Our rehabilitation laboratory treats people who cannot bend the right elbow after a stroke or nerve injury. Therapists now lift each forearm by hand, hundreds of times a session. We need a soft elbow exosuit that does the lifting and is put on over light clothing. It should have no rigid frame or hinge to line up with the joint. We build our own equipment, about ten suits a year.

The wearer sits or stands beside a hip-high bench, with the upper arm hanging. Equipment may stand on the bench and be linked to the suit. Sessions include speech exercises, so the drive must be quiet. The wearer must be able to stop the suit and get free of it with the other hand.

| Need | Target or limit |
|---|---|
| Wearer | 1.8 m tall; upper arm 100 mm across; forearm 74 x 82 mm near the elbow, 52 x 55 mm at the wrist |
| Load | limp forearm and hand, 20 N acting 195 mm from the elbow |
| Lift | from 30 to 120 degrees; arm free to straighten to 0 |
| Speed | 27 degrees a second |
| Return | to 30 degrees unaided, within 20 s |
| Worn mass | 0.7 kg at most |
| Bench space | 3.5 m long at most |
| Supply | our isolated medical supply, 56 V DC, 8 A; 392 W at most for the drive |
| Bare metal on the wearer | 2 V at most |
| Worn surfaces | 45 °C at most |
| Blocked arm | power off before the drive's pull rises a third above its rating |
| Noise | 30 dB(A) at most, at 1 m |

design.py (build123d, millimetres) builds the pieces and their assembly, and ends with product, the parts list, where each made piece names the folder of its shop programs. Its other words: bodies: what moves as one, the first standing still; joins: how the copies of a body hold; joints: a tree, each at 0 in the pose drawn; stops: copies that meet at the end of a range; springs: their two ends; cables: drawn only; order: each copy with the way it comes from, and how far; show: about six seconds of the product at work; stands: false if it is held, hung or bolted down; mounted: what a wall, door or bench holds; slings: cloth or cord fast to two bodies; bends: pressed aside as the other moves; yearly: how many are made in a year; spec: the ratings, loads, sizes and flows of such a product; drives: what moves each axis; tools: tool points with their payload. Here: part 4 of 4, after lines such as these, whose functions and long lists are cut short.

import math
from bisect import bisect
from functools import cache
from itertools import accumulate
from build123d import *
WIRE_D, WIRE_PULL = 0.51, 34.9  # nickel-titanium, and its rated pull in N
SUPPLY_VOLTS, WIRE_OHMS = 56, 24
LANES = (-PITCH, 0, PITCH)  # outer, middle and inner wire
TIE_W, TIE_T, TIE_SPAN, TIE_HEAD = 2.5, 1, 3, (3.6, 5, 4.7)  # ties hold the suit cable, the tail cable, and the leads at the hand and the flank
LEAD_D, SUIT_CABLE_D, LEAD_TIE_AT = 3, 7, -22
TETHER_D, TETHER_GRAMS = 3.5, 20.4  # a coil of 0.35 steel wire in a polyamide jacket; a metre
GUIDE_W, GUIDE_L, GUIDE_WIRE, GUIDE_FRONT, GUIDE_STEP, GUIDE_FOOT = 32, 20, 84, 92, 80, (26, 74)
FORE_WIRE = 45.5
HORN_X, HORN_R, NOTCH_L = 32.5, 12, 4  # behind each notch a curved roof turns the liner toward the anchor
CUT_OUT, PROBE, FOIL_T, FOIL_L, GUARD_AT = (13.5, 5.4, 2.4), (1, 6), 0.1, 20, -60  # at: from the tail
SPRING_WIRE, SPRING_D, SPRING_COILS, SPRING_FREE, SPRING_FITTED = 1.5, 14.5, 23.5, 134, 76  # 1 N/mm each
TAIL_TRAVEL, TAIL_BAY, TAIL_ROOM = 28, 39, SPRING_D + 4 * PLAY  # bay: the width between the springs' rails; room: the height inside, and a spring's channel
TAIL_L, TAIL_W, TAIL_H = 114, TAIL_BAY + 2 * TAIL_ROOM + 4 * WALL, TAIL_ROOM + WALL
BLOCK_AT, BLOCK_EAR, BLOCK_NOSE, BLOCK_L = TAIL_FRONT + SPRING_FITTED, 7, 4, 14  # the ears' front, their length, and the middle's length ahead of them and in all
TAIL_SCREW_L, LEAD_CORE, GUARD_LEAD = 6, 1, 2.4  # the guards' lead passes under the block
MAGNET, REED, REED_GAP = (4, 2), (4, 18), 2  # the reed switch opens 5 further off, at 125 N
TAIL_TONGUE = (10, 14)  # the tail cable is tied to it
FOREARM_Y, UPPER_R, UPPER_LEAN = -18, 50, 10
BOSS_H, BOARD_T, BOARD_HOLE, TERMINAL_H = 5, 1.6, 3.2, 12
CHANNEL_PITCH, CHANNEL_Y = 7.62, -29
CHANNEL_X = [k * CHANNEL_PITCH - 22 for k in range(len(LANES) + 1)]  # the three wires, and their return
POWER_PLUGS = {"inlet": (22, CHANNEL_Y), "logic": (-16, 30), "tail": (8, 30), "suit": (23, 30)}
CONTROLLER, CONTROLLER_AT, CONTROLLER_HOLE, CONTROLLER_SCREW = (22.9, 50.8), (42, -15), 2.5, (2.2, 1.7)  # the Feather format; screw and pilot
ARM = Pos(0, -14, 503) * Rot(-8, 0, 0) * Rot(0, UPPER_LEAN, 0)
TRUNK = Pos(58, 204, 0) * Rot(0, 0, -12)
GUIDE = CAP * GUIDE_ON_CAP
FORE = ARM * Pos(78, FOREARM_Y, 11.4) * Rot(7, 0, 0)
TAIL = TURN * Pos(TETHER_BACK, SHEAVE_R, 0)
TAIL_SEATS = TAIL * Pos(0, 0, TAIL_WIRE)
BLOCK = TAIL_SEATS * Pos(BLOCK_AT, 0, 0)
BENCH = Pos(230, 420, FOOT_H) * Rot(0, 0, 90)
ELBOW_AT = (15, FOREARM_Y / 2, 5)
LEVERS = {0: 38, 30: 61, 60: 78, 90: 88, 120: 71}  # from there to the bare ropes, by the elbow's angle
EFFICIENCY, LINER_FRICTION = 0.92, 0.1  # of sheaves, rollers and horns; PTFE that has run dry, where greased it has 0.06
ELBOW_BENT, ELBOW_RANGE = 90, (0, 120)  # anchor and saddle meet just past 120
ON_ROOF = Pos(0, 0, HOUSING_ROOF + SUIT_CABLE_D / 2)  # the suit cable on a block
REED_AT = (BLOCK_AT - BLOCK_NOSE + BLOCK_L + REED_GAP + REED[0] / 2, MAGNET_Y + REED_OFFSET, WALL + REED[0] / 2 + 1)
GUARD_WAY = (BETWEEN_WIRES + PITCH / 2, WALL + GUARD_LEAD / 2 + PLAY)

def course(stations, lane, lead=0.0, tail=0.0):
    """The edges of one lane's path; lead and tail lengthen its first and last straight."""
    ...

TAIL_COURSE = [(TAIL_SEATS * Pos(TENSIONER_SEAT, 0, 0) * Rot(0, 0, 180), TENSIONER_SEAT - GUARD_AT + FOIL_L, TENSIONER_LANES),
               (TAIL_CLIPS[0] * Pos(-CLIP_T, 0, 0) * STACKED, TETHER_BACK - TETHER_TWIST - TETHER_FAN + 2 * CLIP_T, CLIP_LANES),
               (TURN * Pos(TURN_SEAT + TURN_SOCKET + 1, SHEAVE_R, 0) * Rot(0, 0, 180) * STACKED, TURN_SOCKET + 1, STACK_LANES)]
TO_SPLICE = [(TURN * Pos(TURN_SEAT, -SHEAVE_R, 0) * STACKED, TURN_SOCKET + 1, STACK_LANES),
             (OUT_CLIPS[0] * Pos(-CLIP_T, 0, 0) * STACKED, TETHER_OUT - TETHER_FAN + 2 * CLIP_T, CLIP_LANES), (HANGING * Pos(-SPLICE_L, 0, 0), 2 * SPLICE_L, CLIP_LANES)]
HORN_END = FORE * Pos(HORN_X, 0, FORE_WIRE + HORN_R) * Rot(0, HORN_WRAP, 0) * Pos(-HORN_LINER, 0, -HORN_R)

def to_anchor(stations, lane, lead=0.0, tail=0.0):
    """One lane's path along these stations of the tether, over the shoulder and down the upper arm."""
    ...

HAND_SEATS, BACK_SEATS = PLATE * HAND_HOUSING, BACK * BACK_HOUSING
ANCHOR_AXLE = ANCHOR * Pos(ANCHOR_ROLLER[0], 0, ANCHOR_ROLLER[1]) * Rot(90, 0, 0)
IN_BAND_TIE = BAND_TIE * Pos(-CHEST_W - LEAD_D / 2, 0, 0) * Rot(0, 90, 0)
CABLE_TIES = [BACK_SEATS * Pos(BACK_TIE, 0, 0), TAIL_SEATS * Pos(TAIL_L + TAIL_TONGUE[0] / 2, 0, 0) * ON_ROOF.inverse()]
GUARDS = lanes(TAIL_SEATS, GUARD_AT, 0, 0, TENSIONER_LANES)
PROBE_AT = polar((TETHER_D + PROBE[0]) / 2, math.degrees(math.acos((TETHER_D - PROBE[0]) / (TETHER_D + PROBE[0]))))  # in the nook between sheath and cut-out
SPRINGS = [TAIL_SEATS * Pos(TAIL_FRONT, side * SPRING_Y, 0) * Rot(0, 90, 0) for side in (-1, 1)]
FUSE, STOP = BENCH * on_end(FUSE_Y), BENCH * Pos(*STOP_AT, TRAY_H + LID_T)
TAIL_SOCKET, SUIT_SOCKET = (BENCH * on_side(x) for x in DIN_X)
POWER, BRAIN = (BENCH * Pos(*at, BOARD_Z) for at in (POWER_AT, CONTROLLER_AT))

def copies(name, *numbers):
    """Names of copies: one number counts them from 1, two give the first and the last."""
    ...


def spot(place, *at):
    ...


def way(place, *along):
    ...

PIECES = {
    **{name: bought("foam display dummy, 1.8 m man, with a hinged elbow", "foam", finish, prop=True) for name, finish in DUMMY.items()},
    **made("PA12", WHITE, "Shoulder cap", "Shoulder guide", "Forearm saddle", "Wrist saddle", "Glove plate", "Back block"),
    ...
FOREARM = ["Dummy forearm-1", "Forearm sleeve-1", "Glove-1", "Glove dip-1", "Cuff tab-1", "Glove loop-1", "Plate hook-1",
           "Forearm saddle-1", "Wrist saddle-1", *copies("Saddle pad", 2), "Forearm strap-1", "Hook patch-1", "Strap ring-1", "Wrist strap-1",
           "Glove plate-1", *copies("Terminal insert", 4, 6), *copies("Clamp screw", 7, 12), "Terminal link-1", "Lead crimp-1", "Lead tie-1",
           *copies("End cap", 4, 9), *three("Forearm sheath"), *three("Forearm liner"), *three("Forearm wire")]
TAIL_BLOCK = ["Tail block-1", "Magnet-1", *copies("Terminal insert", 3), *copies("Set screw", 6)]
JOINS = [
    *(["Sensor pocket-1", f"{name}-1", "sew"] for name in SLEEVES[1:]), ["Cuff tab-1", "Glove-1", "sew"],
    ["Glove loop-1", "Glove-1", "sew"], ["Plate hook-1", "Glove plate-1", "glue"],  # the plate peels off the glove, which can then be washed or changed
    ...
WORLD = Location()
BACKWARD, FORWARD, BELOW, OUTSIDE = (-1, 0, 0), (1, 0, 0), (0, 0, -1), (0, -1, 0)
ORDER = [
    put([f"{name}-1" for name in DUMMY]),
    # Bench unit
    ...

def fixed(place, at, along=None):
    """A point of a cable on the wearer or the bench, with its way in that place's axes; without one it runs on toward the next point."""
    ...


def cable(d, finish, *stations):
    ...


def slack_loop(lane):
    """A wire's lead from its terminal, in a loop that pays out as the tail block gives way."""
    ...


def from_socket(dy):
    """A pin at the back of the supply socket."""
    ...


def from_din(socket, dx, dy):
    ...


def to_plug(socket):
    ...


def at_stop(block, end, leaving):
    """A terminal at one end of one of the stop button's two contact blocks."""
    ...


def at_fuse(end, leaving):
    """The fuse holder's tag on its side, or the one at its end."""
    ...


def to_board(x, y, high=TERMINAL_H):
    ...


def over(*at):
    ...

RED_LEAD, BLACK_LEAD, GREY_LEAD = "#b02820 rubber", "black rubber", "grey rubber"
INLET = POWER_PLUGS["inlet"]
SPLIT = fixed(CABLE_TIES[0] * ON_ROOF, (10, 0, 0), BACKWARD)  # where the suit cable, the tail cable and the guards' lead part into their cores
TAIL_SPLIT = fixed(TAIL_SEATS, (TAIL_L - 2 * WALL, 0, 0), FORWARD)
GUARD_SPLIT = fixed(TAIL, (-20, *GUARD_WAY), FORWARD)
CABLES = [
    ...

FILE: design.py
    cable(LEAD_D, BLACK_LEAD, fixed(IN_BAND_TIE, (TIE_W, 0, 0), FORWARD), fixed(TRUNK, (-114, 74, 690)),
          fixed(BACK_SEATS * ON_ROOF, (-50, 26, 3)), fixed(BACK_SEATS * ON_ROOF, (10, 28, 2), FORWARD), fixed(BACK_SEATS * ON_ROOF, (24, 14, 1), OUTSIDE), SPLIT),
    cable(SUIT_CABLE_D, BLACK_LEAD, SPLIT, fixed(CABLE_TIES[0] * ON_ROOF, (-10, 0, 0), BACKWARD), fixed(WORLD, (-84, 262, 640)), fixed(WORLD, (-76, 280, 200)),
          fixed(WORLD, (-30, 370, 14)), fixed(WORLD, (60, 420, 16)), to_plug(SUIT_SOCKET)),
    # At the tail: guards, reed switch, the wires' leads with slack for the block's travel, and the tail cable
    *(cable(0.8, GREY_LEAD, fixed(guard, at, FORWARD), fixed(guard, (FOIL_L / 2 + 2, *at[1:]), FORWARD), fixed(guard, (FOIL_L + 2, 5, 0)), GUARD_SPLIT)
      for guard in GUARDS for at in (*((CUT_OUT[0] / 2, dy, (TETHER_D + CUT_OUT[2]) / 2) for dy in (-1, 1)), (PROBE[1] / 2, *PROBE_AT))),
    cable(GUARD_LEAD, GREY_LEAD, GUARD_SPLIT, fixed(TAIL, (BLOCK_AT - BLOCK_NOSE + BLOCK_L, *GUARD_WAY), FORWARD), TAIL_SPLIT),
    *(cable(1, GREY_LEAD, fixed(TAIL * Pos(REED_AT), (dx, -REED[1] / 2, 0), OUTSIDE), fixed(TAIL * Pos(REED_AT), (5, dx - 14, 1), FORWARD), fixed(TAIL * Pos(REED_AT), (10.5 - dx, -9, 2), (0, 1, 0)), TAIL_SPLIT) for dx in (-0.6, 0.6)),
    *(cable(1.6, RED_LEAD, *slack_loop(y), TAIL_SPLIT) for y in LANES),
    cable(SUIT_CABLE_D, BLACK_LEAD, TAIL_SPLIT, fixed(TAIL_SEATS, (TAIL_L + 2 * TAIL_TONGUE[0], 0, 0), FORWARD), fixed(WORLD, (-70, 470, 4)), fixed(WORLD, (30, 398, 26)), to_plug(TAIL_SOCKET)),
    # In the bench unit
    cable(2.4, RED_LEAD, from_socket(-4), at_fuse(0, -1)),
    cable(2.4, RED_LEAD, at_fuse(1, 1), over(4, -24, 40), over(26, -34, 28), at_stop(-1, -1, -1)),
    cable(2.4, RED_LEAD, at_stop(-1, 1, 1), *(fixed(STOP, (8.5 * k, 40 - 8.5 * abs(k), -39), (1 - abs(k), -k, 0)) for k in (-1, 0, 1)), at_stop(1, 1, -1)),
    cable(2.4, RED_LEAD, at_stop(1, -1, 1), over(40, -35, 34), over(14, -32, 42), to_board(*INLET)),
    cable(2.4, BLACK_LEAD, from_socket(4), over(-30, 12, 52), over(-6, -18, 48), to_board(INLET[0] - 5.08, INLET[1])),
    cable(2.4, BLACK_LEAD, from_din(SUIT_SOCKET, 0, -3), over(-12, -14, 50), to_board(CHANNEL_X[-1], CHANNEL_Y)),
    *(cable(1.6, RED_LEAD, from_din(TAIL_SOCKET, y / 3, -3), over(x - 18, -10, 52), to_board(x, CHANNEL_Y)) for x, y in zip(CHANNEL_X, LANES)),
    *(cable(2, GREY_LEAD, from_din(socket, 0, 3), fixed(BENCH, (x, 22.5, 31.5), (lean, 0, -1)), to_board(*POWER_PLUGS[name], 7))
      for socket, name, x, lean in ((TAIL_SOCKET, "tail", -20, 0.8), (SUIT_SOCKET, "suit", 4, 0))),
    cable(3, GREY_LEAD, fixed(BRAIN, (-CONTROLLER[0] / 2, 10, BOARD_T + 2), (-1, 0, 1)), over(8, 4, 30), over(-29, 20, 28), to_board(*POWER_PLUGS["logic"], 7)),
]

PULL = len(LANES) * WIRE_PULL
LINER_BENDS = [sum(edge.length / edge.radius for edge in (*course(TAIL_COURSE, y), *to_anchor(TO_SPLICE, y)) if edge.geom_type == GeomType.CIRCLE) for y in LANES]  # radians
ELBOW_PULL = sum(WIRE_PULL * EFFICIENCY / math.exp(LINER_FRICTION * bends) for bends in LINER_BENDS)  # what is left of it when no part of a wire bears more than its rating
TORQUES = {angle: round(ELBOW_PULL * lever / 1000, 2) for angle, lever in LEVERS.items()}
ALONG_SPAN = way(HORN_END, *FORWARD)

product = {
    "name": "Soft elbow exosuit with shape memory wires",
    "yearly": 10,
    "pieces": PIECES,
    "bodies": {"wearer": ["Dummy trunk-1"], "forearm": FOREARM, "tail block": TAIL_BLOCK},
    "joins": JOINS,
    "joints": [{"name": "elbow", "type": "hinge", "on": "wearer", "moves": "forearm", "at": spot(ARM, *ELBOW_AT), "axis": way(ARM, *OUTSIDE),
                "range": [angle - ELBOW_BENT for angle in ELBOW_RANGE]},
               {"name": "overload", "type": "slide", "on": "wearer", "moves": "tail block", "at": spot(BLOCK, 0, 0, 0), "axis": way(TAIL, *BACKWARD), "range": [0, TAIL_TRAVEL]}],
    "stops": [{"joint": "overload", "at": at, "between": ["Tail block-1", "Tail case-1"]} for at in (0, TAIL_TRAVEL)],
    "springs": [{"copy": copy, "from": ["wearer", spot(place, 0, 0, 0)], "to": ["tail block", spot(place, 0, 0, SPRING_FITTED)]} for copy, place in zip(copies("Overload spring", 2), SPRINGS)],
    "slings": [[f"{name}-1", "wearer", "forearm"] for name in ("Elbow sleeve", "Sensor pocket")],
    "bends": [["Bend sensor-1", f"{name}-1"] for name in ("Dummy forearm", "Forearm sleeve", "Forearm strap", "Hook patch")],  # the film follows the arm in its pocket
    # The wires shorten by 216 mm; the whole range takes 152 of that, and the give of straps and flesh 34. Daily tasks, from 30 to 120 degrees, take 126 and 34.
    # Of their rated 105 N, 59 reach the elbow with dry liners: 3.6 N m at 30 degrees, 5.2 at 90 and 4.2 at 120, and a sixth more with greased ropes.
    # The limp forearm, with what is strapped to it, asks 1.6, 4.2 and 3.9.
    # In a session's warm tether the wires take six seconds, and move in the last four; the first lift, from cold, takes 15.
    # As they cool, in some 14 s, the hanging forearm stretches them by 3%, or 162 mm, back to about 30 degrees.
    "drives": [{"joint": "elbow", "by": ["Long wire B-1", "Forearm wire B-1"], "speed": 27, "rated": TORQUES[ELBOW_BENT], "peak": max(TORQUES.values())}],
    "tools": [{"on": "Wrist saddle-1", "at": spot(ARM, 210, FOREARM_Y, 14), "payload_kg": 2}],  # the limp forearm and hand: 20 N at their centre of mass
    # Rails
    # 56 V, 8 A: from a medical supply whose output is isolated from mains and earth, at the supply socket, through a 10 A fuse and the stop button's two contacts in series,
    #   to the power board's inlet, and on through a shunt and a main switch to its three channels.
    # Wires: three of 24 ohm, 2.33 A each, switched in step at 50 Hz. Each has a 100 V high-side MOSFET and a 3 A fuse, and a 0.5 mm2 core of the tail cable to its terminal in the shut tail.
    #   Their ropes meet in the link on the hand, and return to the supply's minus by one unswitched 1.5 mm2 lead, on two pins of the suit plug.
    #   All metal on the wearer is thus at 0 V with the channels off, and under 1 V with them on.
    # 5 V, 0.5 A: from the board's converter to the shunt's amplifier and the controller, which sends PWM and ARM back in the same lead of ten cores. Its USB goes through an isolator.
    # 3 V, 1 mA: from the board's regulator to the bend sensor, by two cores of the suit cable, and to the three thermistors, by two of the tail cable; dividers go to the controller's ADC.
    # Guard loop, 3 mA: the main switch's gate current runs through the reed switch and the three cut-outs (tail cable), then the wearer's pendant and the return lead (suit cable).
    #   A pull of 125 N, a jacket at 55 C, the pendant, a drawn plug or a broken return lead opens it, whatever the controller does. The controller sees that, and waits to be armed anew.
    # There is no brake and no fan. Hot wires pull on for some seconds after a stop, against the overload springs: the free hand peels the plate off the glove and opens the two forearm straps.
    "cables": CABLES,
    "order": ORDER,
    "show": [{"move": {"elbow": -60}, "seconds": 2.3}, {"move": {"elbow": 28}, "seconds": 3.3}, {"move": {"elbow": 0}, "seconds": 1.2}],
    "stands": False, "mounted": ["Dummy trunk-1"],  # the suit is worn
    "spec": {"grams": 600 + 640,  # 600 g are worn; the other 640 are an estimate for what lies on the bench
             "volts": SUPPLY_VOLTS, "watts": round(len(LANES) * SUPPLY_VOLTS ** 2 / WIRE_OHMS),
             "loads": [{"on": "Anchor pin-1", "newtons": PULL, "way": ALONG_SPAN, "at": spot(ANCHOR_AXLE, 0, 0, 0)},
                       {"on": "Forearm saddle-1", "newtons": PULL, "way": [-v for v in ALONG_SPAN], "at": spot(FORE, HORN_X, 0, FORE_WIRE)},
                       {"on": "Shoulder guide-1", "newtons": PULL, "way": way(GUIDE, *FORWARD), "at": spot(GUIDE, 0, 0, GUIDE_WIRE)}]},
}
